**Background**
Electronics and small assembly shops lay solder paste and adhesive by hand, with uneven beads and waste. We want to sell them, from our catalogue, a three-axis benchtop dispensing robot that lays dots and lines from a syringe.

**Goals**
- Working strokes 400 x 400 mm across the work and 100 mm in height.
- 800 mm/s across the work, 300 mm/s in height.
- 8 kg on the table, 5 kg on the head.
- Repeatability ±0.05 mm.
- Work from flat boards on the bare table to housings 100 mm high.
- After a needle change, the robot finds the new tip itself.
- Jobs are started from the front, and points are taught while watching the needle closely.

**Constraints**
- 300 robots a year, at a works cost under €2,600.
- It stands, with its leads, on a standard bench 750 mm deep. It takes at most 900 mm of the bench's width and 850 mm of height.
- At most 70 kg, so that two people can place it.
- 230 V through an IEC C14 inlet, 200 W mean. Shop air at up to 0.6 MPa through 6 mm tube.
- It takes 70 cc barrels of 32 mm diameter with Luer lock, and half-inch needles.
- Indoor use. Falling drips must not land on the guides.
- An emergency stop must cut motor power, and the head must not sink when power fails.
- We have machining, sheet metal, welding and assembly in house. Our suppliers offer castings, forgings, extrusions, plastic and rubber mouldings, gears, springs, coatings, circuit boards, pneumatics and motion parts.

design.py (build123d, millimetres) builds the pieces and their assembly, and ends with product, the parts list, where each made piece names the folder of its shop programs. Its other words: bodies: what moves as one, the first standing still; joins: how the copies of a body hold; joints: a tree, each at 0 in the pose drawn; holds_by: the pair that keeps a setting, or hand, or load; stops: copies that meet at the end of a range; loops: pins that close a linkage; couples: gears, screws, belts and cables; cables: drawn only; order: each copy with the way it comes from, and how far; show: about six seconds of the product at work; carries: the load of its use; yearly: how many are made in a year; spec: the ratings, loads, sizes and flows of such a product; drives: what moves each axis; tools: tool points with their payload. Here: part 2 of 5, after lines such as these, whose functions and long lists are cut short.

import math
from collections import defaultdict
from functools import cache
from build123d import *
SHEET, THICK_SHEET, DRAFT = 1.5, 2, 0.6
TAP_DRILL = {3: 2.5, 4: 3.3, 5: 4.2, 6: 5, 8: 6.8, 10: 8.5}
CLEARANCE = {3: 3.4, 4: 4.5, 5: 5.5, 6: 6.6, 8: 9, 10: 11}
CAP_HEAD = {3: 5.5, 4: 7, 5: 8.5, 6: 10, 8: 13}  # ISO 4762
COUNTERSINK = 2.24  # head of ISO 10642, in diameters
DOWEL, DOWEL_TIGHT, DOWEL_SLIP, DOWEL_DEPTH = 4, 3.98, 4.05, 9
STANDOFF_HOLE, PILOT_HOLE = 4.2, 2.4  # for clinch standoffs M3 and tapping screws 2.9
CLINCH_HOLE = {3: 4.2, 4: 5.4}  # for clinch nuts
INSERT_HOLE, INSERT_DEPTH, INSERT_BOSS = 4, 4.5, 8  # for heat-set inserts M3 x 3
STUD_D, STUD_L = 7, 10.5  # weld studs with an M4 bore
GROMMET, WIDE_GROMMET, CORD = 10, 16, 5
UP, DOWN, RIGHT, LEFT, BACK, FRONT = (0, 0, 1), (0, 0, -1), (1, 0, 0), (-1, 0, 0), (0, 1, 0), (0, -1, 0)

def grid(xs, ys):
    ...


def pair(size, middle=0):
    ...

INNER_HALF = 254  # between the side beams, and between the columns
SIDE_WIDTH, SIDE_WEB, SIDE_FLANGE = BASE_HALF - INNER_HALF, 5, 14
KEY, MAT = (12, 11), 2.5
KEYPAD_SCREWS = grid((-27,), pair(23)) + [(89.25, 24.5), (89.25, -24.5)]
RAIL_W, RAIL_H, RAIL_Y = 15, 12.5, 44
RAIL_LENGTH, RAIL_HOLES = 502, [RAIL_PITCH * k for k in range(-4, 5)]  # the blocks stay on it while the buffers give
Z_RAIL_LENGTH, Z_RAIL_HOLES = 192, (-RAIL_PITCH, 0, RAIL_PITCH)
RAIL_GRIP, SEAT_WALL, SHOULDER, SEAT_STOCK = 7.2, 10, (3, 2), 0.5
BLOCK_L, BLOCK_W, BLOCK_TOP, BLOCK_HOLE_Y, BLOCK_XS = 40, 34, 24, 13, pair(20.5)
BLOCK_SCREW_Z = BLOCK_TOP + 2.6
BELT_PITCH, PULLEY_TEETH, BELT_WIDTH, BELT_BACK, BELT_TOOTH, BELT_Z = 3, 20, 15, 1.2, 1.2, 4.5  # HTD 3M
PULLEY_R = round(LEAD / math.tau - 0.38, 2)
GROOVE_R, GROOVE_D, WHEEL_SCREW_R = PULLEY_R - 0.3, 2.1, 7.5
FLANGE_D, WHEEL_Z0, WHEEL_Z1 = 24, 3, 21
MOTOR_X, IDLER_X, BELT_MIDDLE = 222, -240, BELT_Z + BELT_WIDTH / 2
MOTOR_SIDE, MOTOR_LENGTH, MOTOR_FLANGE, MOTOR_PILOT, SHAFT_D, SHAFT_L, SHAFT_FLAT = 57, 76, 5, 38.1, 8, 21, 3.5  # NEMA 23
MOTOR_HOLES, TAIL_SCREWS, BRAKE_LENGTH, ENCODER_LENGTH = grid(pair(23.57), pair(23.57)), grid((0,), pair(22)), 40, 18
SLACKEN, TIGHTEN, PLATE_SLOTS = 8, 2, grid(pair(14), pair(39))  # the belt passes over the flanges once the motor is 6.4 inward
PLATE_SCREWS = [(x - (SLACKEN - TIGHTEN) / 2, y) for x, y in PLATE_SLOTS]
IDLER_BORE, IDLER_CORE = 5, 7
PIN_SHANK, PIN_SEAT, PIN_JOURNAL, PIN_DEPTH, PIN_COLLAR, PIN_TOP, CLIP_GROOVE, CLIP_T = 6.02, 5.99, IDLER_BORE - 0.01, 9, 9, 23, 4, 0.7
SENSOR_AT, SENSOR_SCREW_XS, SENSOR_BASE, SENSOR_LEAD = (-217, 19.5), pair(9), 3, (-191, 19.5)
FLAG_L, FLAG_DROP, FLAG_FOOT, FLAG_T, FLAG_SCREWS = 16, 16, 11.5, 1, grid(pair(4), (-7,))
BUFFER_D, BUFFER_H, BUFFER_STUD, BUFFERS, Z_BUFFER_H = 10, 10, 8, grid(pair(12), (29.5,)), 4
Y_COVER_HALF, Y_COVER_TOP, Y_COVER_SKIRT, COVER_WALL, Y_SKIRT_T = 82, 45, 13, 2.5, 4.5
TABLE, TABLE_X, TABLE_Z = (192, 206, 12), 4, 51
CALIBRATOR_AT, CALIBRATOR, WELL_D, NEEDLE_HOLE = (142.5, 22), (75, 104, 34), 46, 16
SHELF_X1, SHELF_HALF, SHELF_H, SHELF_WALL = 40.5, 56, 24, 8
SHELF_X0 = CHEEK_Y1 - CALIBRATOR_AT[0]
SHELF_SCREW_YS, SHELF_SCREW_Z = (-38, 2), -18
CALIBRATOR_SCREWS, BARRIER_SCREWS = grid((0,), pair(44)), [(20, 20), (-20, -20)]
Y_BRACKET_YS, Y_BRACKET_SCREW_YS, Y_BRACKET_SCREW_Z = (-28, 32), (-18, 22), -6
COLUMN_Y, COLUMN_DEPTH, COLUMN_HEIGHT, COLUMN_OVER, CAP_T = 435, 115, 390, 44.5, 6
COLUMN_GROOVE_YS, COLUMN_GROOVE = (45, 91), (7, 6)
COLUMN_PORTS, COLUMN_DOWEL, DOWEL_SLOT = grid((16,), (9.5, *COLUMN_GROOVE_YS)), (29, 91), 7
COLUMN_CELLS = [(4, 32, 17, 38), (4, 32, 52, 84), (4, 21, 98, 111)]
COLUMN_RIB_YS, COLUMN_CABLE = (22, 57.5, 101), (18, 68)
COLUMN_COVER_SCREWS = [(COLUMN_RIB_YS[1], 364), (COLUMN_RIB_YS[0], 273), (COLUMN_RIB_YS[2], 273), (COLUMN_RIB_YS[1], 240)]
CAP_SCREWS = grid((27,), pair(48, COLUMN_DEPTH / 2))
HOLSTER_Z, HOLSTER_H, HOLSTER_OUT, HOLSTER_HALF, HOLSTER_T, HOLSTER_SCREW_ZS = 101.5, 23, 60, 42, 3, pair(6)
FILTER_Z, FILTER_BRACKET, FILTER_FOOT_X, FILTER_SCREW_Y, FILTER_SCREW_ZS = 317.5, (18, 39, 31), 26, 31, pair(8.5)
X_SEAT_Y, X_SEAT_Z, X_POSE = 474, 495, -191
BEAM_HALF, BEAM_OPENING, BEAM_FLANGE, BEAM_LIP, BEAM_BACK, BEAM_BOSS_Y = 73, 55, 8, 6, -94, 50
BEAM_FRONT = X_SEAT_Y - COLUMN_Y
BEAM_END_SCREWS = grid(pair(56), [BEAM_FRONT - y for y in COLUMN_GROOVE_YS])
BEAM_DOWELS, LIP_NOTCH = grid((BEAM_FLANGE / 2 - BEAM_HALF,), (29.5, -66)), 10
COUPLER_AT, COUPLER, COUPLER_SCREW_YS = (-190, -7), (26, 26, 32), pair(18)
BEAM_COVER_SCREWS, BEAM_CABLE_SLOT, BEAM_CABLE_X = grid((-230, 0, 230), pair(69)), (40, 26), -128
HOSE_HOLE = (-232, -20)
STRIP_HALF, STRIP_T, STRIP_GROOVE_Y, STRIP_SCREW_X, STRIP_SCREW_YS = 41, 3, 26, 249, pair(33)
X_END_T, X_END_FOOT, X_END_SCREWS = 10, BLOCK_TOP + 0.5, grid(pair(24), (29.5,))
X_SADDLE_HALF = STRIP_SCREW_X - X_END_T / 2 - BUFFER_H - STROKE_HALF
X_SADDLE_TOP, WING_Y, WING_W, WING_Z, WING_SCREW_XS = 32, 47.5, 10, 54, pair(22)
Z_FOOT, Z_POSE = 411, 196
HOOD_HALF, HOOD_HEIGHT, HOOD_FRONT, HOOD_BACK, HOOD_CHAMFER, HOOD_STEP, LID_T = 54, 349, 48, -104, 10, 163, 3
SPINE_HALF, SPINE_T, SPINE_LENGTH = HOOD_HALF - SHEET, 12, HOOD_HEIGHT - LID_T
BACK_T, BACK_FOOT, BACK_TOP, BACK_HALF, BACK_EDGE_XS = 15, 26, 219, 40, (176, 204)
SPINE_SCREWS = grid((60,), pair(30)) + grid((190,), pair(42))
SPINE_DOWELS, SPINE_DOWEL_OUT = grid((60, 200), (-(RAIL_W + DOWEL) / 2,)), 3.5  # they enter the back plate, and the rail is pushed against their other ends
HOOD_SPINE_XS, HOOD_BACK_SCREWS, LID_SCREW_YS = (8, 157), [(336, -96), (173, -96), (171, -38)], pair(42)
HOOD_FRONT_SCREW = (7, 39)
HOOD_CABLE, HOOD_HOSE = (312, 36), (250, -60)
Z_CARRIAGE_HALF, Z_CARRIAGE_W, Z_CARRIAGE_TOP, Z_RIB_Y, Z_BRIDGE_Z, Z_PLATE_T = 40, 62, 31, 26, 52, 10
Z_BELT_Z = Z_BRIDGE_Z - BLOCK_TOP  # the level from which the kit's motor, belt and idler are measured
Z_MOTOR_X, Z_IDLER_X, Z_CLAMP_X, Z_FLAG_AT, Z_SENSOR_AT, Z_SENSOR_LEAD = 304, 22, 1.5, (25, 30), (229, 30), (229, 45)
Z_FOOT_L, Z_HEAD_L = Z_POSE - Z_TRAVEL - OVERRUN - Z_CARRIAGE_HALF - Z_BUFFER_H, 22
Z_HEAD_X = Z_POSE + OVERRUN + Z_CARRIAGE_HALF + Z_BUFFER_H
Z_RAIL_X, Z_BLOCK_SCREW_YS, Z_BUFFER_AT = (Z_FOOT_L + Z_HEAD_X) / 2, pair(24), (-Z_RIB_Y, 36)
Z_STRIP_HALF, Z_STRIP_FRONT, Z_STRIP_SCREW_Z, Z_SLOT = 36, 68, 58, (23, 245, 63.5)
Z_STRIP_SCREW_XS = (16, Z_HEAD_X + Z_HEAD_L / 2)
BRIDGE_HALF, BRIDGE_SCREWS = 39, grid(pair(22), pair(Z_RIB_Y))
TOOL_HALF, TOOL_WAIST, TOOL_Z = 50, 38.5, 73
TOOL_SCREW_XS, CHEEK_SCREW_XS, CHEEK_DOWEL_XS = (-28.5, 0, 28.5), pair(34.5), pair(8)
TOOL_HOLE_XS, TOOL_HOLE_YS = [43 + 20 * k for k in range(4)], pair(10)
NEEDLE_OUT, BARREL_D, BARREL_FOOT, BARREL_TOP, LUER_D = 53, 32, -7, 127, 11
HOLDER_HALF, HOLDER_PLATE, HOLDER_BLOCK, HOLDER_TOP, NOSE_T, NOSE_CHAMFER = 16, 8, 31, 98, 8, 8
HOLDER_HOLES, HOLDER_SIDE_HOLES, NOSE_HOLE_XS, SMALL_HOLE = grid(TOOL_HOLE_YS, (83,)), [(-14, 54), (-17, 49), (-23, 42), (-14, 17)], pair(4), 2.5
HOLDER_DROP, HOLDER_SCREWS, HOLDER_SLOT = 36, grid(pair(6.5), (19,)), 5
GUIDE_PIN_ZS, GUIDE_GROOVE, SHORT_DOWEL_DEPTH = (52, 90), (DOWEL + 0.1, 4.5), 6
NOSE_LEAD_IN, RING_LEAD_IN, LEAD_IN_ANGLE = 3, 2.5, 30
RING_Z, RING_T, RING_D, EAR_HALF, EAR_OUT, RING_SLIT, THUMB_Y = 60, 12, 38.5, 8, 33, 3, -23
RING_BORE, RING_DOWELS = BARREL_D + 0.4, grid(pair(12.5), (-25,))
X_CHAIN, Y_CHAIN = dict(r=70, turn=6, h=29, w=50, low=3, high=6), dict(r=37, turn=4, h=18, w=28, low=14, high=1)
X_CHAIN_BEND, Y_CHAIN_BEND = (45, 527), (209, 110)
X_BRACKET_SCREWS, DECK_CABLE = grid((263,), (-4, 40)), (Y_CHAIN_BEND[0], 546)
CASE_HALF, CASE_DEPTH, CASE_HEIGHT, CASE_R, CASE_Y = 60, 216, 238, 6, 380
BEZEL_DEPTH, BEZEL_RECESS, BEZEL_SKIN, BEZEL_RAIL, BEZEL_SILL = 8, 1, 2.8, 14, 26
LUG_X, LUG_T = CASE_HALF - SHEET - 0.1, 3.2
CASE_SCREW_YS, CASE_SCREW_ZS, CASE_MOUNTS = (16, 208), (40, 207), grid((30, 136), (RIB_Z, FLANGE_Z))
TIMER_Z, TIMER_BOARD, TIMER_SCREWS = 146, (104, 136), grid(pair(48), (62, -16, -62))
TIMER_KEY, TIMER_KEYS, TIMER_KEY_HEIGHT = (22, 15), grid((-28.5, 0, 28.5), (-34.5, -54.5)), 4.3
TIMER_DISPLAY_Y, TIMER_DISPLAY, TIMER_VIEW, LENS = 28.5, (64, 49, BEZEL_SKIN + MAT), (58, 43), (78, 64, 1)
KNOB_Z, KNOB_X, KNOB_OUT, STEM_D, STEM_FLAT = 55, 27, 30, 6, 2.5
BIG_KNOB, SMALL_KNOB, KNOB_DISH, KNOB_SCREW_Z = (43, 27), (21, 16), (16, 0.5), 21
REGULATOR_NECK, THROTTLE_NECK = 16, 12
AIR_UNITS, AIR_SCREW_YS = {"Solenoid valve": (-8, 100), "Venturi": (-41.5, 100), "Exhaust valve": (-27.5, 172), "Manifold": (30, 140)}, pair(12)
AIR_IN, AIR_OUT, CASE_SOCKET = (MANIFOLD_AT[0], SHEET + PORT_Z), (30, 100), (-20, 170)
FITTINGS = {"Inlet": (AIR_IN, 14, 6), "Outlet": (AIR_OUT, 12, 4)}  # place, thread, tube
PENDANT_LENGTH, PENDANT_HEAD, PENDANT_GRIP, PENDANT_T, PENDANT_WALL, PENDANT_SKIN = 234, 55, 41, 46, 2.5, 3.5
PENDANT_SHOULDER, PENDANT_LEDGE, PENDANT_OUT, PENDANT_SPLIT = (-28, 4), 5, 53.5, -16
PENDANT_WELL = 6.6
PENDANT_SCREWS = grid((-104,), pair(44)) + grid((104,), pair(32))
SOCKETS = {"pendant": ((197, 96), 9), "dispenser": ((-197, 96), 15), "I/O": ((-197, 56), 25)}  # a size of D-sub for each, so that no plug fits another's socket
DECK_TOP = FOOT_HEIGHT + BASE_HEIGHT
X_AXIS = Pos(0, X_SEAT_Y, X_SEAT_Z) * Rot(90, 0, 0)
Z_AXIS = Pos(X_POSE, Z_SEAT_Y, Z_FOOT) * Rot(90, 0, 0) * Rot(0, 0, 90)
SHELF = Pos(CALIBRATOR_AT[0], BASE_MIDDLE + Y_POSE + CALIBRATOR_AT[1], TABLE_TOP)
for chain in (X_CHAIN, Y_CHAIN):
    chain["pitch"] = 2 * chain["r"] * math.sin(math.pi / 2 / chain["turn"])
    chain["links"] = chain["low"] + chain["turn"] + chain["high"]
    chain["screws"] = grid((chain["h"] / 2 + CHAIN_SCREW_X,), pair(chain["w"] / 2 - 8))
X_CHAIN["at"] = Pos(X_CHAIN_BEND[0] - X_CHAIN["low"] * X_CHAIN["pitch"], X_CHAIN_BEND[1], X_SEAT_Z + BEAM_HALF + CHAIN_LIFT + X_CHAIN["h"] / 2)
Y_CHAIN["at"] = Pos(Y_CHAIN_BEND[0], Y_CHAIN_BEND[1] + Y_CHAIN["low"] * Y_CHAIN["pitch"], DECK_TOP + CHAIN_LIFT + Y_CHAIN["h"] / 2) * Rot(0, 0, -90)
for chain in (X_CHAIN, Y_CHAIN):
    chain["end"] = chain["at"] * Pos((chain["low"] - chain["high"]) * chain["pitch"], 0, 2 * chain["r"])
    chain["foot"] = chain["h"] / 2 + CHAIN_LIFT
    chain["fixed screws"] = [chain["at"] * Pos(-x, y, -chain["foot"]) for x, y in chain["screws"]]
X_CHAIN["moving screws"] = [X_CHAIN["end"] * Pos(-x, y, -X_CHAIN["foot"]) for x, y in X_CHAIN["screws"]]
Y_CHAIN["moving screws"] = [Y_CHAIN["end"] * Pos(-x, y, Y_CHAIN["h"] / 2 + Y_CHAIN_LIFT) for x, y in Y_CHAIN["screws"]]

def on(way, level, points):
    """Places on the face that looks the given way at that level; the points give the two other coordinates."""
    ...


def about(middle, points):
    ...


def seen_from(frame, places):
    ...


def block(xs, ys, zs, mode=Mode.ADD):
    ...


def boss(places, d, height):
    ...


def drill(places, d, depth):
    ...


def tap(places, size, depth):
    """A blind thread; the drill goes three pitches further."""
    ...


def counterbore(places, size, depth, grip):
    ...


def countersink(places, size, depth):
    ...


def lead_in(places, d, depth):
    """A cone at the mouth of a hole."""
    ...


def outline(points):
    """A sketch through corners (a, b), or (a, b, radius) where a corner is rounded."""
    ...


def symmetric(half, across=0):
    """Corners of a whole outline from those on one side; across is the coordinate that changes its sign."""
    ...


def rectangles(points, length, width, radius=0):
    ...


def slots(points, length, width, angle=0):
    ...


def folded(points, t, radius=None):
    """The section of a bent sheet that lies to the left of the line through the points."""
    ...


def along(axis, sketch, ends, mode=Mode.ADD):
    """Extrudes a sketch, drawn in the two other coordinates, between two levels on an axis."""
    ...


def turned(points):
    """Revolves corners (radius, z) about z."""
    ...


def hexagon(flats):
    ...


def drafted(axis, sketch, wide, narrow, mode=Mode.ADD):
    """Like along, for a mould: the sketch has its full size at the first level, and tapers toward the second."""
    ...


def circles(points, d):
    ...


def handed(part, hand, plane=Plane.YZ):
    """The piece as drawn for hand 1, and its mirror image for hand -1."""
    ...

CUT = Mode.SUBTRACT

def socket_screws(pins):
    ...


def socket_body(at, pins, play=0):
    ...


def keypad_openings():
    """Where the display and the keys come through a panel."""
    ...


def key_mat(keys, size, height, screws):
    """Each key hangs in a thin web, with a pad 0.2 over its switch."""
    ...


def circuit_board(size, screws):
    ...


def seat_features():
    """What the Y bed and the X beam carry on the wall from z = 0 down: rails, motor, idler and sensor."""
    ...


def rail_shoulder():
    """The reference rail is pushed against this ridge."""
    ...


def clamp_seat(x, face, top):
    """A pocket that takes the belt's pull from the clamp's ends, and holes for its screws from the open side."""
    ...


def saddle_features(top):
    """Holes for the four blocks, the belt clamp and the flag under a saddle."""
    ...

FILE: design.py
@cache
def make_calibrator_shelf():
    step = TABLE[1] / 2 + 0.5 - CALIBRATOR_AT[0]
    with BuildPart() as shelf:
        block((SHELF_X0, SHELF_X1), pair(SHELF_HALF), (-SHELF_H, 0))
        block((SHELF_X0, step), pair(SHELF_HALF), (-TABLE[2] - 0.5, 0), CUT)  # room for the table's edge
        x0, x1 = SHELF_X0 + SHELF_WALL, SHELF_X1 - SHELF_WALL
        along("z", rectangles([((x0 + x1) / 2, 0)], x1 - x0, 2 * SHELF_HALF - SHELF_WALL, 6.5), (-SHELF_H, -SHELF_WALL), CUT)
        drill(on(LEFT, SHELF_X0, grid(SHELF_SCREW_YS, (SHELF_SCREW_Z,))), CLEARANCE[4], SHELF_WALL)
        drill(on(RIGHT, SHELF_X1, grid(SHELF_SCREW_YS, (SHELF_SCREW_Z,))), 8.5, SHELF_WALL)  # way in for those screws
        tap(on(RIGHT, SHELF_X1, grid(Y_BRACKET_SCREW_YS, (Y_BRACKET_SCREW_Z + 1.5,))), 3, 8)
        drill(on(UP, 0, CALIBRATOR_SCREWS), CLEARANCE[3], SHELF_WALL)
        drill(on(UP, 0, BARRIER_SCREWS), 3, SHELF_WALL)
    return shelf.part


@cache
def make_calibrator_housing():
    width, length, height = CALIBRATOR
    with BuildPart() as housing:
        along("z", rectangles([(0, 0)], width, length, 2), (0, height))
        along("z", rectangles([(0, 0)], width - 6, length - 26, 6.5), (0, height - 6), CUT)
        drill(on(UP, height, [(0, 0)]), WELL_D, 3)
        drill(on(UP, height, [(0, 0)]), NEEDLE_HOLE, 6)
        tap(on(DOWN, 0, CALIBRATOR_SCREWS), 3, 9)
        drill(on(BACK, length / 2, [(20, 10)]), 7, 13)  # for the lead
    return housing.part


@cache
def make_y_chain_bracket():
    screws = seen_from(SHELF, Y_CHAIN["moving screws"])
    top, t = screws[0][2] + THICK_SHEET, THICK_SHEET
    with BuildPart() as bracket:
        along("y", folded([(Y_CHAIN_BEND[0] + Y_CHAIN["w"] / 2 - CALIBRATOR_AT[0], top), (SHELF_X1, top), (SHELF_X1, -10)], t), Y_BRACKET_YS)
        drill(on(RIGHT, SHELF_X1 + t, grid(Y_BRACKET_SCREW_YS, (Y_BRACKET_SCREW_Z + 1.5,))), CLEARANCE[3], t)
        drill(on(UP, top, [p[:2] for p in screws]), CLINCH_HOLE[3], t)
    return bracket.part


# Bridge
def column_section():
    with BuildSketch() as section:
        add(rectangles([(SIDE_WIDTH / 2, (COLUMN_DEPTH + SHEET) / 2)], SIDE_WIDTH, COLUMN_DEPTH - SHEET))
        add(rectangles(grid((COLUMN_OVER - SHEET - 4,), COLUMN_RIB_YS), 8, 9))  # ribs that carry the cover
        add(rectangles(grid((0,), COLUMN_GROOVE_YS), 2 * COLUMN_GROOVE[1], COLUMN_GROOVE[0], 1), mode=CUT)
        for x0, x1, y0, y1 in COLUMN_CELLS:
            add(rectangles([((x0 + x1) / 2, (y0 + y1) / 2)], x1 - x0, y1 - y0, 3), mode=CUT)
        with Locations(*COLUMN_PORTS):
            Circle(TAP_DRILL[8] / 2, mode=CUT)
    return section.sketch


def in_column(points):
    """Points of the beam's end, as they lie on a column's side."""
    return [(BEAM_FRONT - z, X_SEAT_Z - DECK_TOP + y) for y, z in points]


def column(hand):
    outer = COLUMN_OVER - SHEET
    with BuildPart() as post:
        along("z", column_section(), (0, COLUMN_HEIGHT))
        drill(on(DOWN, 0, COLUMN_PORTS), 8, 24)
        drill(on(DOWN, 0, [COLUMN_DOWEL]), DOWEL_TIGHT, DOWEL_DEPTH)
        tap(on(UP, COLUMN_HEIGHT, CAP_SCREWS), 4, 10)
        drill(on(RIGHT, SIDE_WIDTH, in_column(BEAM_END_SCREWS)), CLEARANCE[6], SIDE_WIDTH)
        drill(on(RIGHT, SIDE_WIDTH, in_column(X_END_SCREWS)), CLEARANCE[5], SIDE_WIDTH)
        drill(on(LEFT, 0, in_column(BEAM_DOWELS)), DOWEL_SLIP, 8)
        tap(on(RIGHT, outer, COLUMN_COVER_SCREWS), 3, 8)
        if hand > 0:
            tap(on(RIGHT, outer, about((COLUMN_RIB_YS[1], HOLSTER_Z), grid((0,), HOLSTER_SCREW_ZS))), 3, 8)
        else:
            drill(on(LEFT, 0, [(COLUMN_CABLE[1], X_SEAT_Z - DECK_TOP)]), 24, COLUMN_CELLS[1][0])  # cables pass into the beam
            tap(on(BACK, COLUMN_DEPTH, about((FILTER_FOOT_X, FILTER_Z), grid((0,), FILTER_SCREW_ZS))), 4, 10)
    return handed(post.part, hand)


@cache
def make_right_column():
    return column(1)


@cache
def make_left_column():
    return column(-1)


def column_cover(hand):
    with BuildPart() as cover:
        along("z", folded([(0, 0), (COLUMN_OVER, 0), (COLUMN_OVER, COLUMN_DEPTH), (SIDE_WIDTH + 0.5, COLUMN_DEPTH)], SHEET), (0.5, COLUMN_HEIGHT - 1))
        drill(on(RIGHT, COLUMN_OVER, COLUMN_COVER_SCREWS), CLEARANCE[3], SHEET)
        if hand > 0:
            drill(on(RIGHT, COLUMN_OVER, about((COLUMN_RIB_YS[1], HOLSTER_Z), grid((0,), HOLSTER_SCREW_ZS))), CLEARANCE[3], SHEET)
    return handed(cover.part, hand)


@cache
def make_right_column_cover():
    return column_cover(1)


@cache
def make_left_column_cover():
    return column_cover(-1)


@cache
def make_column_cap():
    with BuildPart() as cap:
        along("z", outline(symmetric([(0.3, COLUMN_DEPTH / 2), (COLUMN_OVER, COLUMN_DEPTH / 2, 3)], 1)), (0, CAP_T))
        countersink(on(UP, CAP_T, about((0, -COLUMN_DEPTH / 2), CAP_SCREWS)), 4, CAP_T)
    return cap.part


def x_beam_section():
    """An H: the axis runs in the front channel, behind two lips; motor and cables lie in the rear one."""
    inner, lip = BEAM_HALF - BEAM_FLANGE, BEAM_FRONT - BEAM_LIP
    boss_front, boss_back = pair(7, BEAM_END_SCREWS[1][1])
    with BuildSketch() as section:
        add(outline(symmetric([(inner, 0, 2), (inner, lip, 1), (BEAM_OPENING, lip), (BEAM_OPENING, BEAM_FRONT), (BEAM_HALF, BEAM_FRONT, 1), (BEAM_HALF, BEAM_BACK), (inner, BEAM_BACK),
                               (inner, boss_back, 2), (BEAM_BOSS_Y, boss_back, 3), (BEAM_BOSS_Y, boss_front, 3), (inner, boss_front, 2), (inner, -14, 2), (BEAM_BOSS_Y, -14), (BEAM_BOSS_Y, -SEAT_WALL)])))
        add(rail_shoulder())
    return section.sketch


BEAM_CABLE_AT = (BEAM_CABLE_X, X_SEAT_Y - X_CHAIN_BEND[1])


def lip_notches():
    """A key reaches the outer screws of the guide blocks through them."""
    return slots(grid([X_POSE + x for x in BLOCK_XS], pair(RAIL_Y + BLOCK_HOLE_Y - LIP_NOTCH / 2)), 2 * LIP_NOTCH, LIP_NOTCH, 90)


@cache
def make_x_beam():
    with BuildPart() as beam:
        along("x", x_beam_section(), pair(INNER_HALF))
        seat_features()
        along("z", lip_notches(), (BEAM_FRONT - BEAM_LIP, BEAM_FRONT), CUT)
        drill(on(UP, 0, about(COUPLER_AT, grid((0,), COUPLER_SCREW_YS))), 3, SEAT_WALL)
        for way, end in ((RIGHT, INNER_HALF), (LEFT, -INNER_HALF)):
            tap(on(way, end, BEAM_END_SCREWS), 6, 16)
            drill(on(way, end, BEAM_DOWELS), DOWEL_TIGHT, DOWEL_DEPTH)
        tap(on(DOWN, BEAM_BACK, BEAM_COVER_SCREWS), 3, 8)
        along("y", slots([BEAM_CABLE_AT], *BEAM_CABLE_SLOT), (BEAM_BOSS_Y, BEAM_HALF), CUT)
        drill(on(BACK, BEAM_HALF, [(x, z) for x, _, z in seen_from(X_AXIS, X_CHAIN["fixed screws"])]), 3, BEAM_FLANGE)
    return beam.part


@cache
def make_beam_cover():
    half, reach = INNER_HALF + 0.5 + SHEET, BEAM_FRONT - COLUMN_DEPTH - 1 - BEAM_BACK
    with BuildPart() as cover:
        along("y", folded([(-half, reach), (-half, -SHEET), (half, -SHEET), (half, reach)], SHEET, 1), pair(BEAM_HALF))
        drill(on(UP, 0, BEAM_COVER_SCREWS), CLEARANCE[3], SHEET)
        drill(on(UP, 0, [HOSE_HOLE]), GROMMET, SHEET)
        along("z", slots(grid((MOTOR_X - 70,), (-24, -12, 0, 12, 24)), 60, 5), (-SHEET, 0), CUT)  # vents beside the motor
    return cover.part


def x_strip_section():
    with BuildSketch() as section:
        add(rectangles([(0, STRIP_T / 2)], 2 * STRIP_HALF, STRIP_T, 0.5))
        add(rectangles(grid(pair(STRIP_GROOVE_Y), (STRIP_T,)), 3, 1.6), mode=CUT)
    return section.sketch


@cache
def make_x_strip():
    with BuildPart() as strip:
        along("x", x_strip_section(), pair(INNER_HALF - 0.5))
        drill(on(UP, STRIP_T, grid(pair(STRIP_SCREW_X), STRIP_SCREW_YS)), CLEARANCE[4], STRIP_T)
    return strip.part


@cache
def make_x_end_block():
    """It lies against the column over idler or motor, and carries the strip and two buffers."""
    top = BEAM_FRONT - STRIP_T
    with BuildPart() as end:
        block(pair(X_END_T / 2), pair(STRIP_HALF - 1), (X_END_FOOT, top))
        drill(on(UP, top, grid((0,), STRIP_SCREW_YS)), 4, top - X_END_FOOT)
        drill(on(LEFT, -X_END_T / 2, BUFFERS), 4, X_END_T)
        drill(on(LEFT, -X_END_T / 2, X_END_SCREWS), 5, X_END_T)
    return end.part


@cache
def make_x_saddle():
    with BuildPart() as saddle:
        block(pair(X_SADDLE_HALF), pair(BEAM_HALF - BEAM_FLANGE - 2), (BLOCK_TOP, X_SADDLE_TOP))
        for y in pair(WING_Y):
            block(pair(X_SADDLE_HALF), pair(WING_W / 2, y), (X_SADDLE_TOP, WING_Z))
        saddle_features(X_SADDLE_TOP)
        tap(on(UP, WING_Z, grid(WING_SCREW_XS, pair(WING_Y))), 5, 12)
        drill(on(UP, WING_Z, grid((0,), pair(WING_Y))), DOWEL_TIGHT, 9)
    return saddle.part


@cache
def make_holster():
    half, t = HOLSTER_HALF + HOLSTER_T, HOLSTER_T
    with BuildPart() as holster:
        along("z", folded([(HOLSTER_OUT, half - 15), (HOLSTER_OUT, half), (0, half), (0, -half), (HOLSTER_OUT, -half), (HOLSTER_OUT, 15 - half)], t), pair(HOLSTER_H / 2))
        drill(on(LEFT, 0, grid((0,), HOLSTER_SCREW_ZS)), CLEARANCE[3], t)
    return holster.part


@cache
def make_separator_bracket():
    foot, out, height = FILTER_BRACKET
    with BuildPart() as bracket:
        along("z", folded([(0, out), (0, 0), (foot, 0)], THICK_SHEET), pair(height / 2))
        drill(on(FRONT, 0, grid((SIDE_WIDTH - FILTER_FOOT_X,), FILTER_SCREW_ZS)), CLEARANCE[4], THICK_SHEET)
        drill(on(LEFT, 0, grid((FILTER_SCREW_Y,), FILTER_SCREW_ZS)), CLEARANCE[3], THICK_SHEET)
    return bracket.part


# Z unit
WING_SCREWS_IN_Z = grid(pair(WING_Y, X_SEAT_Z - Z_FOOT), WING_SCREW_XS)
Z_BLOCK_SCREWS = grid((Z_FOOT_L / 2, Z_HEAD_X + Z_HEAD_L / 2), Z_BLOCK_SCREW_YS)


@cache
def make_back_plate():
    """It ties the Z unit to the X saddle; its head shows through a notch in each side of the hood."""
    with BuildPart() as plate:
        along("z", outline(symmetric([(BACK_FOOT, BACK_HALF), (HOOD_STEP, BACK_HALF, 6.5), (HOOD_STEP, HOOD_HALF), (BACK_TOP, HOOD_HALF)], 1)), (-BACK_T, 0))
        counterbore(on(UP, 0, WING_SCREWS_IN_Z), 5, BACK_T, 9.5)
        drill(on(UP, 0, grid(pair(WING_Y, X_SEAT_Z - Z_FOOT), (0,)) + SPINE_DOWELS), DOWEL_SLIP, BACK_T)
        drill(on(UP, 0, SPINE_SCREWS), 5, BACK_T)
        for way, side in ((BACK, HOOD_HALF), (FRONT, -HOOD_HALF)):
            tap(on(way, side, grid(BACK_EDGE_XS, (-BACK_T / 2,))), 4, 8)
    return plate.part


@cache
def make_z_spine():
    fork, root = MOTOR_SIDE / 2 + 2.5, Z_MOTOR_X - MOTOR_SIDE / 2 - SLACKEN - 1
    with BuildPart() as spine:
        along("z", outline(symmetric([(0, SPINE_HALF), (SPINE_LENGTH, SPINE_HALF), (SPINE_LENGTH, fork), (root, fork, 6.5)], 1)), (-SPINE_T, 0))
        drill(on(UP, 0, about((Z_RAIL_X, 0), grid(Z_RAIL_HOLES, (0,)))), 4, SPINE_T)
        drill(on(UP, 0, about((Z_MOTOR_X, 0), PLATE_SCREWS)), 5, SPINE_T)
        drill(on(UP, 0, SPINE_DOWELS), DOWEL_TIGHT, SPINE_T)
        drill(on(UP, 0, SPINE_SCREWS), CLEARANCE[5], SPINE_T)
        drill(on(UP, 0, about(Z_SENSOR_AT, grid(SENSOR_SCREW_XS, (0,)))), 3, SPINE_T)
        drill(on(UP, 0, [Z_SENSOR_LEAD]), 7, SPINE_T)
        counterbore(on(DOWN, -SPINE_T, Z_BLOCK_SCREWS), 4, SPINE_T, 7.5)
        for way, side in ((BACK, SPINE_HALF), (FRONT, -SPINE_HALF)):
            tap(on(way, side, grid(HOOD_SPINE_XS, (-SPINE_T / 2,))), 3, 8)
        tap(on(RIGHT, SPINE_LENGTH, grid(LID_SCREW_YS, (-SPINE_T / 2,))), 3, 8)
    return spine.part


def z_end_block(length, strip_screw, buffer_way, shoulder=()):
    """A block at an end of the Z rail: a channel for the belt between two ears that carry the strip."""
    half, gate, top = Z_STRIP_HALF - COVER_WALL - 0.2, FLANGE_D / 2 + 3, Z_STRIP_FRONT - COVER_WALL - 2
    side = [(shoulder[0], 0), shoulder, (half, shoulder[1])] if shoulder else [(half, 0)]
    along("x", outline(symmetric([*side, (half, top), (gate, top), (gate, Z_BELT_Z)])), (0, length))
    tap(on(DOWN, 0, grid((length / 2,), Z_BLOCK_SCREW_YS)), 4, 10)
    for way, side in ((BACK, half), (FRONT, -half)):
        tap(on(way, side, [(strip_screw, Z_STRIP_SCREW_Z)]), 3, 7)
    tap(on(buffer_way, length if buffer_way == RIGHT else 0, [Z_BUFFER_AT]), 3, 6)


@cache
def make_z_foot_block():
    with BuildPart() as end:
        z_end_block(Z_FOOT_L, Z_STRIP_SCREW_XS[0], RIGHT, (HOOD_FRONT_SCREW[1] + 3.5, HOOD_FRONT - SHEET))
        tap(on(UP, HOOD_FRONT - SHEET, symmetric([HOOD_FRONT_SCREW], 1)), 3, 8)
        drill(on(UP, Z_BELT_Z, [(Z_IDLER_X, 0)]), PIN_SEAT, PIN_DEPTH + 1)
    return end.part


@cache
def make_z_head_block():
    with BuildPart() as end:
        z_end_block(Z_HEAD_L, Z_STRIP_SCREW_XS[1] - Z_HEAD_X, LEFT)
    return end.part


@cache
def make_z_carriage():
    with BuildPart() as carriage:
        block(pair(Z_CARRIAGE_HALF), pair(Z_CARRIAGE_W / 2), (BLOCK_TOP, Z_CARRIAGE_TOP))
        for y in pair(Z_RIB_Y):
            block(pair(Z_CARRIAGE_HALF), pair(Z_CARRIAGE_W / 2 - Z_RIB_Y, y), (Z_CARRIAGE_TOP, Z_BRIDGE_Z))
        counterbore(on(UP, Z_CARRIAGE_TOP, grid(BLOCK_XS, pair(BLOCK_HOLE_Y))), 4, Z_CARRIAGE_TOP - BLOCK_TOP, BLOCK_SCREW_Z - BLOCK_TOP)
        tap(on(DOWN, BLOCK_TOP, about(Z_FLAG_AT, FLAG_SCREWS)), 3, 6)
        tap(on(UP, Z_BRIDGE_Z, BRIDGE_SCREWS), 4, 9)
    return carriage.part


@cache
def make_z_bridge():
    """It closes the carriage over the belt, carries the clamp, and reaches out through the slots in the strip's sides."""
    with BuildPart() as bridge:
        block(pair(Z_CARRIAGE_HALF), pair(BRIDGE_HALF), (0, Z_PLATE_T))
        counterbore(on(UP, Z_PLATE_T, BRIDGE_SCREWS), 4, Z_PLATE_T, 5)
        clamp_seat(Z_CLAMP_X, 0, Z_PLATE_T)
        for way, side in ((BACK, BRIDGE_HALF), (FRONT, -BRIDGE_HALF)):
            tap(on(way, side, grid(CHEEK_SCREW_XS, (Z_PLATE_T / 2,))), 3, 10)
            drill(on(way, side, grid(CHEEK_DOWEL_XS, (Z_PLATE_T / 2,))), DOWEL_TIGHT, 8)
    return bridge.part


@cache
def make_tool_cheek():
    t, depth = TOOL_HALF - BRIDGE_HALF, TOOL_Z - Z_BRIDGE_Z
    with BuildPart() as cheek:
        block(pair(Z_CARRIAGE_HALF), (0, t), (0, depth))
        counterbore(on(BACK, t, grid(CHEEK_SCREW_XS, (Z_PLATE_T / 2,))), 3, t, 7.5)
        drill(on(BACK, t, grid(CHEEK_DOWEL_XS, (Z_PLATE_T / 2,))), DOWEL_SLIP, t)
        tap(on(UP, depth, grid(TOOL_SCREW_XS, (t / 2,))), 4, 8.5)
    return cheek.part


def guide_groove():
    """The holder's two pins run in it, and its ends stop them."""
    low, high = GUIDE_PIN_ZS[0] - HOLDER_DROP, GUIDE_PIN_ZS[1]
    return slots([((low + high) / 2 - Z_POSE, 0)], high - low + GUIDE_GROOVE[0], GUIDE_GROOVE[0])


@cache
def make_tool_plate():
    with BuildPart() as plate:
        along("z", outline(symmetric([(-Z_POSE, TOOL_WAIST), (-Z_CARRIAGE_HALF, TOOL_WAIST, 4.5), (-Z_CARRIAGE_HALF, TOOL_HALF), (Z_CARRIAGE_HALF, TOOL_HALF)], 1)), (0, Z_PLATE_T))
        counterbore(on(UP, Z_PLATE_T, grid(TOOL_SCREW_XS, pair((TOOL_HALF + BRIDGE_HALF) / 2))), 4, Z_PLATE_T, 5)
        drill(on(UP, Z_PLATE_T, about((-Z_POSE, 0), grid(TOOL_HOLE_XS, TOOL_HOLE_YS) + [(z, x) for x, z in HOLDER_SCREWS])), 4, Z_PLATE_T)
        along("z", guide_groove(), (Z_PLATE_T - GUIDE_GROOVE[1], Z_PLATE_T), CUT)
    return plate.part


def z_strip_section():
    inner = Z_STRIP_HALF - COVER_WALL
    return outline(symmetric([(Z_STRIP_HALF, Z_STRIP_FRONT, 2), (Z_STRIP_HALF, HOOD_FRONT), (inner, HOOD_FRONT), (inner, Z_STRIP_FRONT - COVER_WALL, 0.5)]))


@cache
def make_z_strip():
    with BuildPart() as strip:
        along("x", z_strip_section(), (0, HOOD_HEIGHT))
        block(Z_SLOT[:2], pair(Z_STRIP_HALF), (HOOD_FRONT, Z_SLOT[2]), CUT)
        for way, side in ((BACK, Z_STRIP_HALF), (FRONT, -Z_STRIP_HALF)):
            drill(on(way, side, grid(Z_STRIP_SCREW_XS, (Z_STRIP_SCREW_Z,))), CLEARANCE[3], COVER_WALL)
    return strip.part


def hood_half(hand):
    notch = -SPINE_T - BACK_T - 0.5
    with BuildPart() as hood:
        along("x", folded([(HOOD_HALF, HOOD_BACK), (HOOD_HALF, HOOD_FRONT - HOOD_CHAMFER), (HOOD_HALF - HOOD_CHAMFER, HOOD_FRONT), (Z_STRIP_HALF - 2, HOOD_FRONT)], SHEET), (0, HOOD_HEIGHT))
        along("y", outline([(0, HOOD_BACK), (HOOD_STEP, HOOD_BACK), (HOOD_STEP, notch), (BACK_TOP + 0.5, notch), (BACK_TOP + 0.5, -SPINE_T + 0.3), (0, -SPINE_T + 0.3)]), (SPINE_HALF, HOOD_HALF), CUT)
        drill(on(BACK, HOOD_HALF, grid(HOOD_SPINE_XS, (-SPINE_T / 2,)) + HOOD_BACK_SCREWS), CLEARANCE[3], SHEET)
        drill(on(UP, HOOD_FRONT, [HOOD_FRONT_SCREW]), CLEARANCE[3], SHEET)
        if hand < 0:
            drill(on(BACK, HOOD_HALF, [HOOD_HOSE]), GROMMET, SHEET)  # for the air hose
    return handed(hood.part, hand, Plane.XZ)


@cache
def make_left_hood():
    return hood_half(1)


@cache
def make_right_hood():
    return hood_half(-1)


@cache
def make_hood_back():
    """Back and floor of the hood's upper part, with flanges for the two halves."""
    half, bend, floor_end = SPINE_HALF, 2 * SHEET, -SPINE_T - BACK_T - 1
    with BuildPart() as back:
        along("y", folded([(HOOD_STEP, floor_end), (HOOD_STEP, HOOD_BACK), (SPINE_LENGTH, HOOD_BACK)], SHEET), pair(half - bend - 1.5))
        along("x", folded([(-half, HOOD_BACK + 14), (-half, HOOD_BACK), (half, HOOD_BACK), (half, HOOD_BACK + 14)], SHEET), (HOOD_STEP + bend + 1.5, SPINE_LENGTH))
        along("z", folded([(HOOD_STEP + 14, half), (HOOD_STEP, half), (HOOD_STEP, -half), (HOOD_STEP + 14, -half)], SHEET), (floor_end - 22, floor_end))
        for way, side in ((BACK, half), (FRONT, -half)):
            drill(on(way, side, HOOD_BACK_SCREWS), CLINCH_HOLE[3], SHEET)
        drill(on(DOWN, HOOD_BACK, X_BRACKET_SCREWS), CLINCH_HOLE[3], SHEET)
        along("z", slots(grid((Z_MOTOR_X,), (-36, -24, -12, 0, 12)), 56, 5), (HOOD_BACK, HOOD_BACK + SHEET), CUT)  # vents behind motor and brake
        drill(on(DOWN, HOOD_BACK, [HOOD_CABLE]), WIDE_GROMMET, SHEET)
    return back.part


@cache
def make_hood_lid():
    side, front, nose = SPINE_HALF - 0.3, HOOD_FRONT - SHEET - 0.3, Z_STRIP_HALF - COVER_WALL - 0.3
    with BuildPart() as lid:
        along("x", outline(symmetric([(side, HOOD_BACK), (side, front - HOOD_CHAMFER), (side - HOOD_CHAMFER, front), (nose, front), (nose, Z_STRIP_FRONT - COVER_WALL - 0.3, 1)])), (0, LID_T))
        countersink(on(RIGHT, LID_T, grid(LID_SCREW_YS, (-SPINE_T / 2,))), 3, LID_T)
    return lid.part


@cache
def make_x_chain_bracket():
    """A shelf for the chain's end behind the hood, with a guard on its outer side; z = 0 lies on the hood."""
    screws, t = seen_from(Z_AXIS * Pos(0, 0, HOOD_BACK), X_CHAIN["moving screws"]), THICK_SHEET
    shelf, near, far, depth = screws[0][0], -16, HOOD_HALF + t, -62
    with BuildPart() as bracket:
        along("y", folded([(shelf, depth), (shelf, 0), (X_BRACKET_SCREWS[0][0] - 8, 0)], t), (near, far - 2 * t - 2))
        along("z", folded([(shelf + 29, far), (shelf - t, far), (shelf - t, near)], t), (depth, -2 * t - 2))
        drill(on(UP, 0, X_BRACKET_SCREWS), CLEARANCE[3], t)
        drill(on(RIGHT, shelf, [p[1:] for p in screws]), CLINCH_HOLE[3], t)
        drill(on(BACK, far, grid((shelf + 8, shelf + 22), (-16, -52))), 3.4, t)  # for cable ties
    return bracket.part


# Syringe holder
def holder_slots():
    return slots(about((0, HOLDER_DROP / 2), HOLDER_SCREWS), HOLDER_DROP + HOLDER_SLOT, HOLDER_SLOT, 90)

@cache
def make_syringe_holder():
    nose = -NEEDLE_OUT - HOLDER_HALF
    with BuildPart() as holder:
        along("x", outline([(0, HOLDER_TOP), (-HOLDER_PLATE, HOLDER_TOP), (-HOLDER_PLATE, RING_Z, 4.5), (-HOLDER_BLOCK, RING_Z), (-HOLDER_BLOCK, 14), (-16, 14, 4.5), (-16, 6, 4.5),
                            (-27, BARREL_FOOT, 4.5), (nose, BARREL_FOOT), (nose, BARREL_FOOT - NOSE_T), (-19, BARREL_FOOT - NOSE_T), (0, 7)]), pair(HOLDER_HALF))
        chamfer(holder.edges().filter_by(Axis.Z).group_by(Axis.Y)[0], NOSE_CHAMFER)
        drill(on(UP, BARREL_FOOT, [(0, -NEEDLE_OUT)]), LUER_D + 0.2, NOSE_T)
        lead_in(on(UP, BARREL_FOOT, [(0, -NEEDLE_OUT)]), LUER_D + 0.2, NOSE_LEAD_IN)
        drill(on(BACK, 0, HOLDER_HOLES), CLEARANCE[4], HOLDER_PLATE)
        along("y", holder_slots(), (-HOLDER_BLOCK, 0), CUT)
        drill(on(BACK, 0, grid((0,), GUIDE_PIN_ZS)) + on(UP, RING_Z, RING_DOWELS), DOWEL_TIGHT, SHORT_DOWEL_DEPTH)
        tap(on(UP, RING_Z, [(0, THUMB_Y)]), 4, 10)
        drill(on(LEFT, -HOLDER_HALF, HOLDER_SIDE_HOLES) + on(FRONT, nose, grid(NOSE_HOLE_XS, (BARREL_FOOT - NOSE_T / 2,))), SMALL_HOLE, 5)
    return holder.part


@cache
def make_barrel_ring():
    """A thin slit ring round the barrel's axis, doweled to the holder; a thumb screw across its ears draws it shut."""
    tail = NEEDLE_OUT - HOLDER_PLATE - 5
    with BuildPart() as ring:
        with BuildSketch() as plan:
            Circle(RING_D / 2)
            add(rectangles([(0, tail / 2)], 2 * HOLDER_HALF, tail))
            add(rectangles([(0, -EAR_OUT / 2)], 2 * EAR_HALF, EAR_OUT))
            fillet([v for v in plan.vertices() if abs(math.hypot(v.X, v.Y) - RING_D / 2) < 0.01 and abs(v.Y) > 1], 3.5)
            Circle(RING_BORE / 2, mode=CUT)
            add(rectangles([(0, -EAR_OUT / 2)], RING_SLIT, EAR_OUT), mode=CUT)
        extrude(amount=RING_T)
        lead_in(on(UP, RING_T, [(0, 0)]), RING_BORE, RING_LEAD_IN)
        drill(on(DOWN, 0, about((0, NEEDLE_OUT), RING_DOWELS)), DOWEL_SLIP, SHORT_DOWEL_DEPTH)
        drill(on(UP, RING_T, [(0, NEEDLE_OUT + THUMB_Y)]), CLEARANCE[4], RING_T)
        drill(on(RIGHT, EAR_HALF, [(5.5 - EAR_OUT, RING_T / 2)]), CLEARANCE[4], EAR_HALF)
        drill(on(LEFT, -EAR_HALF, [(5.5 - EAR_OUT, RING_T / 2)]), 4, EAR_HALF)
    return ring.part


# Dispensing controller
TIMER = Pos(0, BEZEL_RECESS + BEZEL_SKIN + MAT, TIMER_Z) * Rot(90, 0, 0)  # on the board's front face


@cache
def controller_front_skin():
    """Two raised rails and a sill round a sunken face."""
    with BuildPart() as skin:
        drafted("y", outline(symmetric([(CASE_HALF, 0, 3), (CASE_HALF, CASE_HEIGHT, CASE_R)])), BEZEL_DEPTH, 0)
        fillet(skin.faces().sort_by(Axis.Y)[0].edges(), 1.2)
        block(pair(CASE_HALF - BEZEL_RAIL), (0, BEZEL_RECESS), (BEZEL_SILL, CASE_HEIGHT), CUT)
        for x in pair(CASE_HALF - BEZEL_RAIL - 0.5):
            block(pair(0.5, x), (0, 0.8), (0, BEZEL_SILL), CUT)
    return skin.part


@cache
def controller_front_moulding():
    inside = BEZEL_RECESS + BEZEL_SKIN
    with BuildPart() as front:
        add(controller_front_skin())
        drafted("y", rectangles([(0, CASE_HEIGHT / 2)], 2 * CASE_HALF - 5, CASE_HEIGHT - 5, 3.5), BEZEL_DEPTH, inside, CUT)
        fillet([edge for edge in front.edges(Select.LAST) if abs(edge.center().Y - inside) < 0.01], 1)
        drafted("y", rectangles(grid(pair(LUG_X - LUG_T / 2), CASE_SCREW_ZS), LUG_T, 14), inside, CASE_SCREW_YS[0] + 6)  # lugs for the case
        boss([TIMER * p for p in on(UP, 0, TIMER_SCREWS)], INSERT_BOSS, MAT)
        drill([TIMER * p for p in on(DOWN, 0, TIMER_SCREWS)], INSERT_HOLE, INSERT_DEPTH)
        drafted("y", rectangles([(0, TIMER_Z + TIMER_DISPLAY_Y)], TIMER_DISPLAY[0] + 1, TIMER_DISPLAY[1] + 1, 0.5), inside, BEZEL_RECESS, CUT)
        drafted("y", rectangles(about((0, TIMER_Z), TIMER_KEYS), TIMER_KEY[0] + 1, TIMER_KEY[1] + 1, 2), inside, BEZEL_RECESS, CUT)
        for x, neck in ((KNOB_X, REGULATOR_NECK), (-KNOB_X, THROTTLE_NECK)):
            drafted("y", circles([(x, KNOB_Z)], neck + 0.5), inside, BEZEL_RECESS, CUT)
    return front.part


@cache
def make_controller_front():
    with BuildPart() as front:
        add(controller_front_moulding())
        for way, x in ((RIGHT, LUG_X), (LEFT, -LUG_X)):
            drill(on(way, x, grid(CASE_SCREW_YS[:1], CASE_SCREW_ZS)), INSERT_HOLE, LUG_T)
    return front.part


@cache
def make_controller_chassis():
    with BuildPart() as chassis:
        along("y", folded([(SHEET + 0.5 - CASE_HALF, 0), (CASE_HALF, 0), (CASE_HALF, CASE_HEIGHT - 18.5)], SHEET), (BEZEL_DEPTH + 0.3, CASE_DEPTH))
        drill(on(RIGHT, CASE_HALF, grid(CASE_SCREW_YS, CASE_SCREW_ZS)), CLEARANCE[3], SHEET)
        drill(on(RIGHT, CASE_HALF, CASE_MOUNTS), CLEARANCE[5], SHEET)
        drill(on(DOWN, 0, [p for at in AIR_UNITS.values() for p in about(at, grid((0,), AIR_SCREW_YS))]), CLEARANCE[3], SHEET)
    return chassis.part


@cache
def make_controller_cover():
    with BuildPart() as cover:
        along("y", folded([(CASE_HALF, CASE_HEIGHT - 18), (CASE_HALF, CASE_HEIGHT), (-CASE_HALF, CASE_HEIGHT), (-CASE_HALF, 0)], SHEET, CASE_R - SHEET), (BEZEL_DEPTH + 0.3, CASE_DEPTH))
        drill(on(LEFT, -CASE_HALF, grid(CASE_SCREW_YS, CASE_SCREW_ZS)), CLEARANCE[3], SHEET)
    return cover.part


@cache
def make_controller_back():
    half = CASE_HALF - SHEET
    with BuildPart() as back:
        along("z", folded([(half, -15), (half, 0), (-half, 0), (-half, -15)], SHEET), (3.5, CASE_HEIGHT - CASE_R))
        for way, x in ((RIGHT, half), (LEFT, -half)):
            drill(on(way, x, grid((CASE_SCREW_YS[1] - CASE_DEPTH,), CASE_SCREW_ZS)), CLINCH_HOLE[3], SHEET)
        for at, neck, _ in FITTINGS.values():
            drill(on(BACK, 0, [at]), neck + 0.4, SHEET)
        along("y", socket_body(CASE_SOCKET, SOCKETS["dispenser"][1], 0.6), (-SHEET, 0), CUT)
        drill(on(BACK, 0, about(CASE_SOCKET, socket_screws(SOCKETS["dispenser"][1]))), CLEARANCE[3] - 0.2, SHEET)
        along("y", slots(grid((-20,), (30, 40, 50)), 40, 4), (-SHEET, 0), CUT)  # the exhaust air leaves here
    return back.part


@cache
def make_display_frame():
    with BuildPart() as frame:
        along("z", rectangles([(0, 1)], *LENS[:2], 1), (0, LENS[2]))
        along("z", rectangles([(0, 0)], *TIMER_VIEW, 0.5), (0, LENS[2]), CUT)
    return frame.part


@cache
def make_timer_key_mat():
    return key_mat(TIMER_KEYS, TIMER_KEY, TIMER_KEY_HEIGHT, TIMER_SCREWS)


@cache
def make_timer_board():
    return circuit_board(TIMER_BOARD, TIMER_SCREWS)


KNOB_BORE, KNOB_BORE_TOP, KNOB_SKIRT = STEM_D + 0.1, KNOB_OUT - 4, (26, 7)


def knob(size, skirt):
    """z runs out from the controller's front; a set screw bears on the flat of the stem."""
    r, foot, bore = size[0] / 2, KNOB_OUT - size[1], KNOB_BORE / 2
    hollow = [(bore, foot + KNOB_SKIRT[1]), (KNOB_SKIRT[0] / 2, foot + KNOB_SKIRT[1]), (KNOB_SKIRT[0] / 2, foot)] if skirt else [(bore, foot)]
    with BuildPart() as part:
        turned([(0, KNOB_BORE_TOP), (bore, KNOB_BORE_TOP), *hollow, (r, foot), (r, KNOB_OUT - 1), (r - 1, KNOB_OUT), (0, KNOB_OUT)])
        drill(on(FRONT, -r, [(0, KNOB_SCREW_Z)]), 3, r)
        if not skirt:
            drill(on(UP, KNOB_OUT, [(0, 0)]), *KNOB_DISH)  # the small knob's face lies inside a rim
    return part.part


@cache
def make_pressure_knob():
    return knob(BIG_KNOB, True)


@cache
def make_vacuum_knob():
    return knob(SMALL_KNOB, False)


# Teach pendant
def pendant_outline(inset=0):
    end, head, grip = PENDANT_LENGTH / 2 - inset, PENDANT_HEAD - inset, PENDANT_GRIP - inset
    ledge = PENDANT_SHOULDER[1] - inset  # it hangs on the holster's rim
    return outline(symmetric([(-end, head, 9 - inset), (PENDANT_SHOULDER[0], head), (ledge, grip + PENDANT_LEDGE), (ledge, grip), (end, grip, 9 - inset)], 1))


@cache
def pendant_skin(face):
    """One half, from the split to its face at that level; the screws' heads sink into the back."""
    with BuildPart() as skin:
        drafted("z", pendant_outline(), PENDANT_SPLIT, face)
        fillet(skin.faces().sort_by(Axis.Z)[-1 if face > PENDANT_SPLIT else 0].edges(), 3)
        if face < PENDANT_SPLIT:
            drafted("z", circles(PENDANT_SCREWS, PENDANT_WELL), face, PENDANT_SPLIT - PENDANT_WALL, CUT)
    return skin.part


def hollow_pendant(shell, floor):
    """The room inside one half, and its half of the seat for the cord grip."""
    drafted("z", pendant_outline(PENDANT_WALL), PENDANT_SPLIT, floor, CUT)
    fillet(shell.faces().filter_by(Axis.Z).filter_by_position(Axis.Z, floor - 0.1, floor + 0.1)[0].outer_wire().edges(), 1)
    drill(on(RIGHT, PENDANT_LENGTH / 2, [(0, PENDANT_SPLIT)]), GROMMET, PENDANT_WALL + 1)


@cache
def make_pendant_front():
    with BuildPart() as shell:
        add(pendant_skin(0))
        hollow_pendant(shell, -PENDANT_SKIN)
        drafted("z", keypad_openings(), -PENDANT_SKIN, 0, CUT)
        boss(on(DOWN, -PENDANT_SKIN, KEYPAD_SCREWS), INSERT_BOSS, MAT)
        drill(on(DOWN, -PENDANT_SKIN - MAT, KEYPAD_SCREWS), INSERT_HOLE, INSERT_DEPTH)
        drafted("z", circles(PENDANT_SCREWS, 6.5), -PENDANT_SKIN, PENDANT_SPLIT)
        drafted("z", circles(PENDANT_SCREWS, PILOT_HOLE), PENDANT_SPLIT, -PENDANT_WALL, CUT)
    return shell.part


@cache
def make_pendant_back():
    floor = PENDANT_WALL - PENDANT_T
    with BuildPart() as shell:
        add(pendant_skin(-PENDANT_T))
        hollow_pendant(shell, floor)
        drafted("z", circles(PENDANT_SCREWS, 9.4), floor, PENDANT_SPLIT)
        drafted("z", circles(PENDANT_SCREWS, PENDANT_WELL), -PENDANT_T, PENDANT_SPLIT - PENDANT_WALL, CUT)
        drill(on(UP, PENDANT_SPLIT, PENDANT_SCREWS), 3.3, PENDANT_WALL)
    return shell.part


# Bought parts, modelled to their outer sizes
def shank(size, length):
    drop = 0.12 * size
    return [(size / 2, 0), (size / 2, drop - length), (size / 2 - drop, -length), (0, -length)]


@cache
def make_cap_screw(size, length):
    with BuildPart() as screw:
        turned([(0, size), (CAP_HEAD[size] * 0.45, size), (CAP_HEAD[size] / 2, size * 0.9), (CAP_HEAD[size] / 2, 0), *shank(size, length)])
        along("z", hexagon(0.8 * size), (0.45 * size, size), CUT)
    return screw.part


@cache
def make_button_screw(size, length):
    with BuildPart() as screw:
        turned([(0, 0.55 * size), (0.45 * size, 0.55 * size), (0.85 * size, 0.24 * size), (0.95 * size, 0.08 * size), (0.95 * size, 0), *shank(size, length)])
        along("z", hexagon(0.62 * size), (0.2 * size, size), CUT)
    return screw.part


@cache
def make_countersunk_screw(size, length):
    with BuildPart() as screw:
        turned([(0, 0), (COUNTERSINK * size / 2, 0), (size / 2, -0.62 * size), *shank(size, length)[1:]])
        along("z", hexagon(0.62 * size), (-0.4 * size, 0), CUT)
    return screw.part


@cache
def make_set_screw(size, length):
    with BuildPart() as screw:
        turned([(0, 0), *shank(size, length)])
        along("z", hexagon(size / 2), (-2, 0), CUT)
    return screw.part


@cache
def make_tapping_screw(length):
    with BuildPart() as screw:
        turned([(0, 2.4), (1.8, 2.4), (2.75, 1.3), (2.75, 0), (1.45, 0), (1.45, 2.3 - length), (0.3, -length), (0, -length)])
    return screw.part


@cache
def make_thumb_screw(length, neck, head):
    with BuildPart() as screw:
        turned([(0, neck + 6), (head / 2 - 0.5, neck + 6), (head / 2, neck + 5.5), (head / 2, neck), (3.5, neck), (3.5, 0), *shank(4, length)])
    return screw.part


@cache
def make_ring(bore, outside, height):
    """Washers, standoffs and the idlers' cores."""
    with BuildPart() as ring:
        turned([(bore / 2, 0), (outside / 2, 0), (outside / 2, height), (bore / 2, height)])
    return ring.part


@cache
def make_clinch_nut(size, body, height):
    with BuildPart() as nut:
        turned([(size / 2, -0.9), (CLINCH_HOLE[size] / 2, -0.9), (CLINCH_HOLE[size] / 2, 0), (body / 2, 0), (body / 2, height), (size / 2, height)])
    return nut.part


@cache
def make_insert():
    with BuildPart() as insert:
        turned([(1.5, -3), (INSERT_HOLE / 2, -3), (INSERT_HOLE / 2, 0), (1.5, 0)])
    return insert.part


@cache
def make_weld_stud():
    with BuildPart() as stud:
        boss(on(UP, 0, [(0, 0)]), STUD_D, STUD_L)
        drill(on(UP, STUD_L, [(0, 0)]), 4, 8)
    return stud.part


@cache
def make_dowel(length):
    with BuildPart() as dowel:
        Cylinder(DOWEL / 2, length, align=(Align.CENTER, Align.CENTER, Align.MIN))
        chamfer(dowel.edges().filter_by(GeomType.CIRCLE), 0.4)
    return dowel.part


@cache
def make_clip():
    with BuildPart() as clip:
        turned([(CLIP_GROOVE / 2, 0), (4.5, 0), (4.5, CLIP_T), (CLIP_GROOVE / 2, CLIP_T)])
        block((0, 5), pair(1.7), (0, CLIP_T), CUT)
    return clip.part


@cache
def make_panel_nut(size, flats, height):
    with BuildPart() as nut:
        along("z", hexagon(flats), (0, height))
        drill(on(UP, height, [(0, 0)]), size, height)
    return nut.part


@cache
def make_grommet(hole, wall, way):
    with BuildPart() as grommet:
        rim, bore = hole / 2 + 1.5, way / 2
        turned([(bore, 1.2), (rim, 1.2), (rim, 0), (hole / 2, 0), (hole / 2, -wall), (rim, -wall), (rim, -wall - 1.2), (bore, -wall - 1.2)])
    return grommet.part


def rail_section(play=0):
    side, waist, top = RAIL_W / 2 + play, RAIL_W / 2 - 1.5 + play, RAIL_H + play
    return outline(symmetric([(side, 0), (side, 4.5), (waist, 6), (waist, 8), (side, 9.5), (side, top - 0.8), (side - 0.8, top)]))


def rail(length, holes):
    with BuildPart() as bar:
        along("x", rail_section(), pair(length / 2))
        counterbore(on(UP, RAIL_H, grid(holes, (0,))), 4, RAIL_H, RAIL_GRIP)
    return bar.part


@cache
def make_long_rail():
    return rail(RAIL_LENGTH, RAIL_HOLES)


@cache
def make_short_rail():
    return rail(Z_RAIL_LENGTH, Z_RAIL_HOLES)


@cache
def make_guide_block():
    with BuildPart() as carriage:
        block(pair(11.5), pair(BLOCK_W / 2), (4.5, BLOCK_TOP))
        block(pair(BLOCK_L / 2), pair(BLOCK_W / 2 - 0.5), (4.5, BLOCK_TOP - 1))  # end caps with the wipers
        along("x", rail_section(0.05), pair(BLOCK_L / 2), CUT)
        drill(on(UP, BLOCK_TOP, grid((0,), pair(BLOCK_HOLE_Y))), 4, 6.5)
    return carriage.part


def motor_section():
    """The laminations, with a flute at each corner for the screws."""
    with BuildSketch() as section:
        Rectangle(MOTOR_SIDE, MOTOR_SIDE)
        add(rectangles(grid(pair(MOTOR_SIDE / 2), pair(MOTOR_SIDE / 2)), 19, 19, 4), mode=CUT)
    return section.sketch


@cache
def make_motor(tail):
    with BuildPart() as motor:
        along("z", rectangles([(0, 0)], MOTOR_SIDE, MOTOR_SIDE, 4), (-MOTOR_FLANGE, 0))
        along("z", motor_section(), (-MOTOR_LENGTH, -MOTOR_FLANGE))
        boss(on(UP, 0, [(0, 0)]), MOTOR_PILOT, 1.6)
        block((-MOTOR_SIDE / 2 - 4, 0), pair(7), (4 - MOTOR_LENGTH, 14 - MOTOR_LENGTH))  # socket for the lead
        drill(on(UP, 0, MOTOR_HOLES), 4, MOTOR_FLANGE)
        drill(on(UP, 1.6, [(0, 0)]), SHAFT_D + 0.1, MOTOR_LENGTH + (1.6 if tail else -2))
        drill(on(UP, -12, [(0, 0)]), 31, 52)
        if tail:
            drill(on(DOWN, -MOTOR_LENGTH, TAIL_SCREWS), 3, 7)
    return motor.part


@cache
def make_rotor(tail):
    with BuildPart() as rotor:
        foot = -MOTOR_LENGTH + (-14 if tail else 4)
        turned([(0, SHAFT_L), (SHAFT_D / 2, SHAFT_L), (SHAFT_D / 2, -12.1), (15.2, -12.1), (15.2, -63.9), (SHAFT_D / 2, -63.9), (SHAFT_D / 2, foot), (0, foot)])
        block((SHAFT_FLAT, SHAFT_D), pair(SHAFT_D), (6, SHAFT_L), CUT)
        block(pair(SHAFT_D), (SHAFT_FLAT, SHAFT_D), (6, SHAFT_L), CUT)
    return rotor.part


@cache
def make_tail_unit(length):
    """The brake or the encoder, which grips the motor's second shaft end."""
    with BuildPart() as unit:
        along("z", motor_section(), (-length, 0))
        drill(on(UP, 0, [(0, 0)]), SHAFT_D + 0.4, 15)
        counterbore(on(DOWN, -length, TAIL_SCREWS), 3, length, 14)
    return unit.part


PULLEY_SCREWS = on(RIGHT, WHEEL_SCREW_R, [(0, BELT_MIDDLE)]) + on(BACK, WHEEL_SCREW_R, [(0, BELT_MIDDLE)])


def toothed_wheel(bore):
    rim = FLANGE_D / 2
    turned([(bore / 2, WHEEL_Z0), (rim, WHEEL_Z0), (rim, WHEEL_Z0 + 1), (PULLEY_R, WHEEL_Z0 + 1), (PULLEY_R, WHEEL_Z1 - 1), (rim, WHEEL_Z1 - 1), (rim, WHEEL_Z1), (bore / 2, WHEEL_Z1)])
    with Locations((0, 0, WHEEL_Z1 - 1)), PolarLocations(GROOVE_R, PULLEY_TEETH, 90):
        Cylinder(GROOVE_D / 2, WHEEL_Z1 - WHEEL_Z0 - 2, align=(Align.CENTER, Align.CENTER, Align.MAX), mode=CUT)


@cache
def make_pulley():
    """It has no hub: its two set screws lie under the belt."""
    with BuildPart() as pulley:
        toothed_wheel(SHAFT_D)
        drill([p * Pos(0, 0, 2) for p in PULLEY_SCREWS], 4, WHEEL_SCREW_R + 2)
    return pulley.part


@cache
def make_idler():
    """It runs on two ball bearings, whose inner rings and sleeve are its core."""
    with BuildPart() as idler:
        toothed_wheel(IDLER_CORE + 0.1)
        drill(on(UP, WHEEL_Z1, [(0, 0)]) + on(DOWN, WHEEL_Z0, [(0, 0)]), 11, 0.5)
    return idler.part
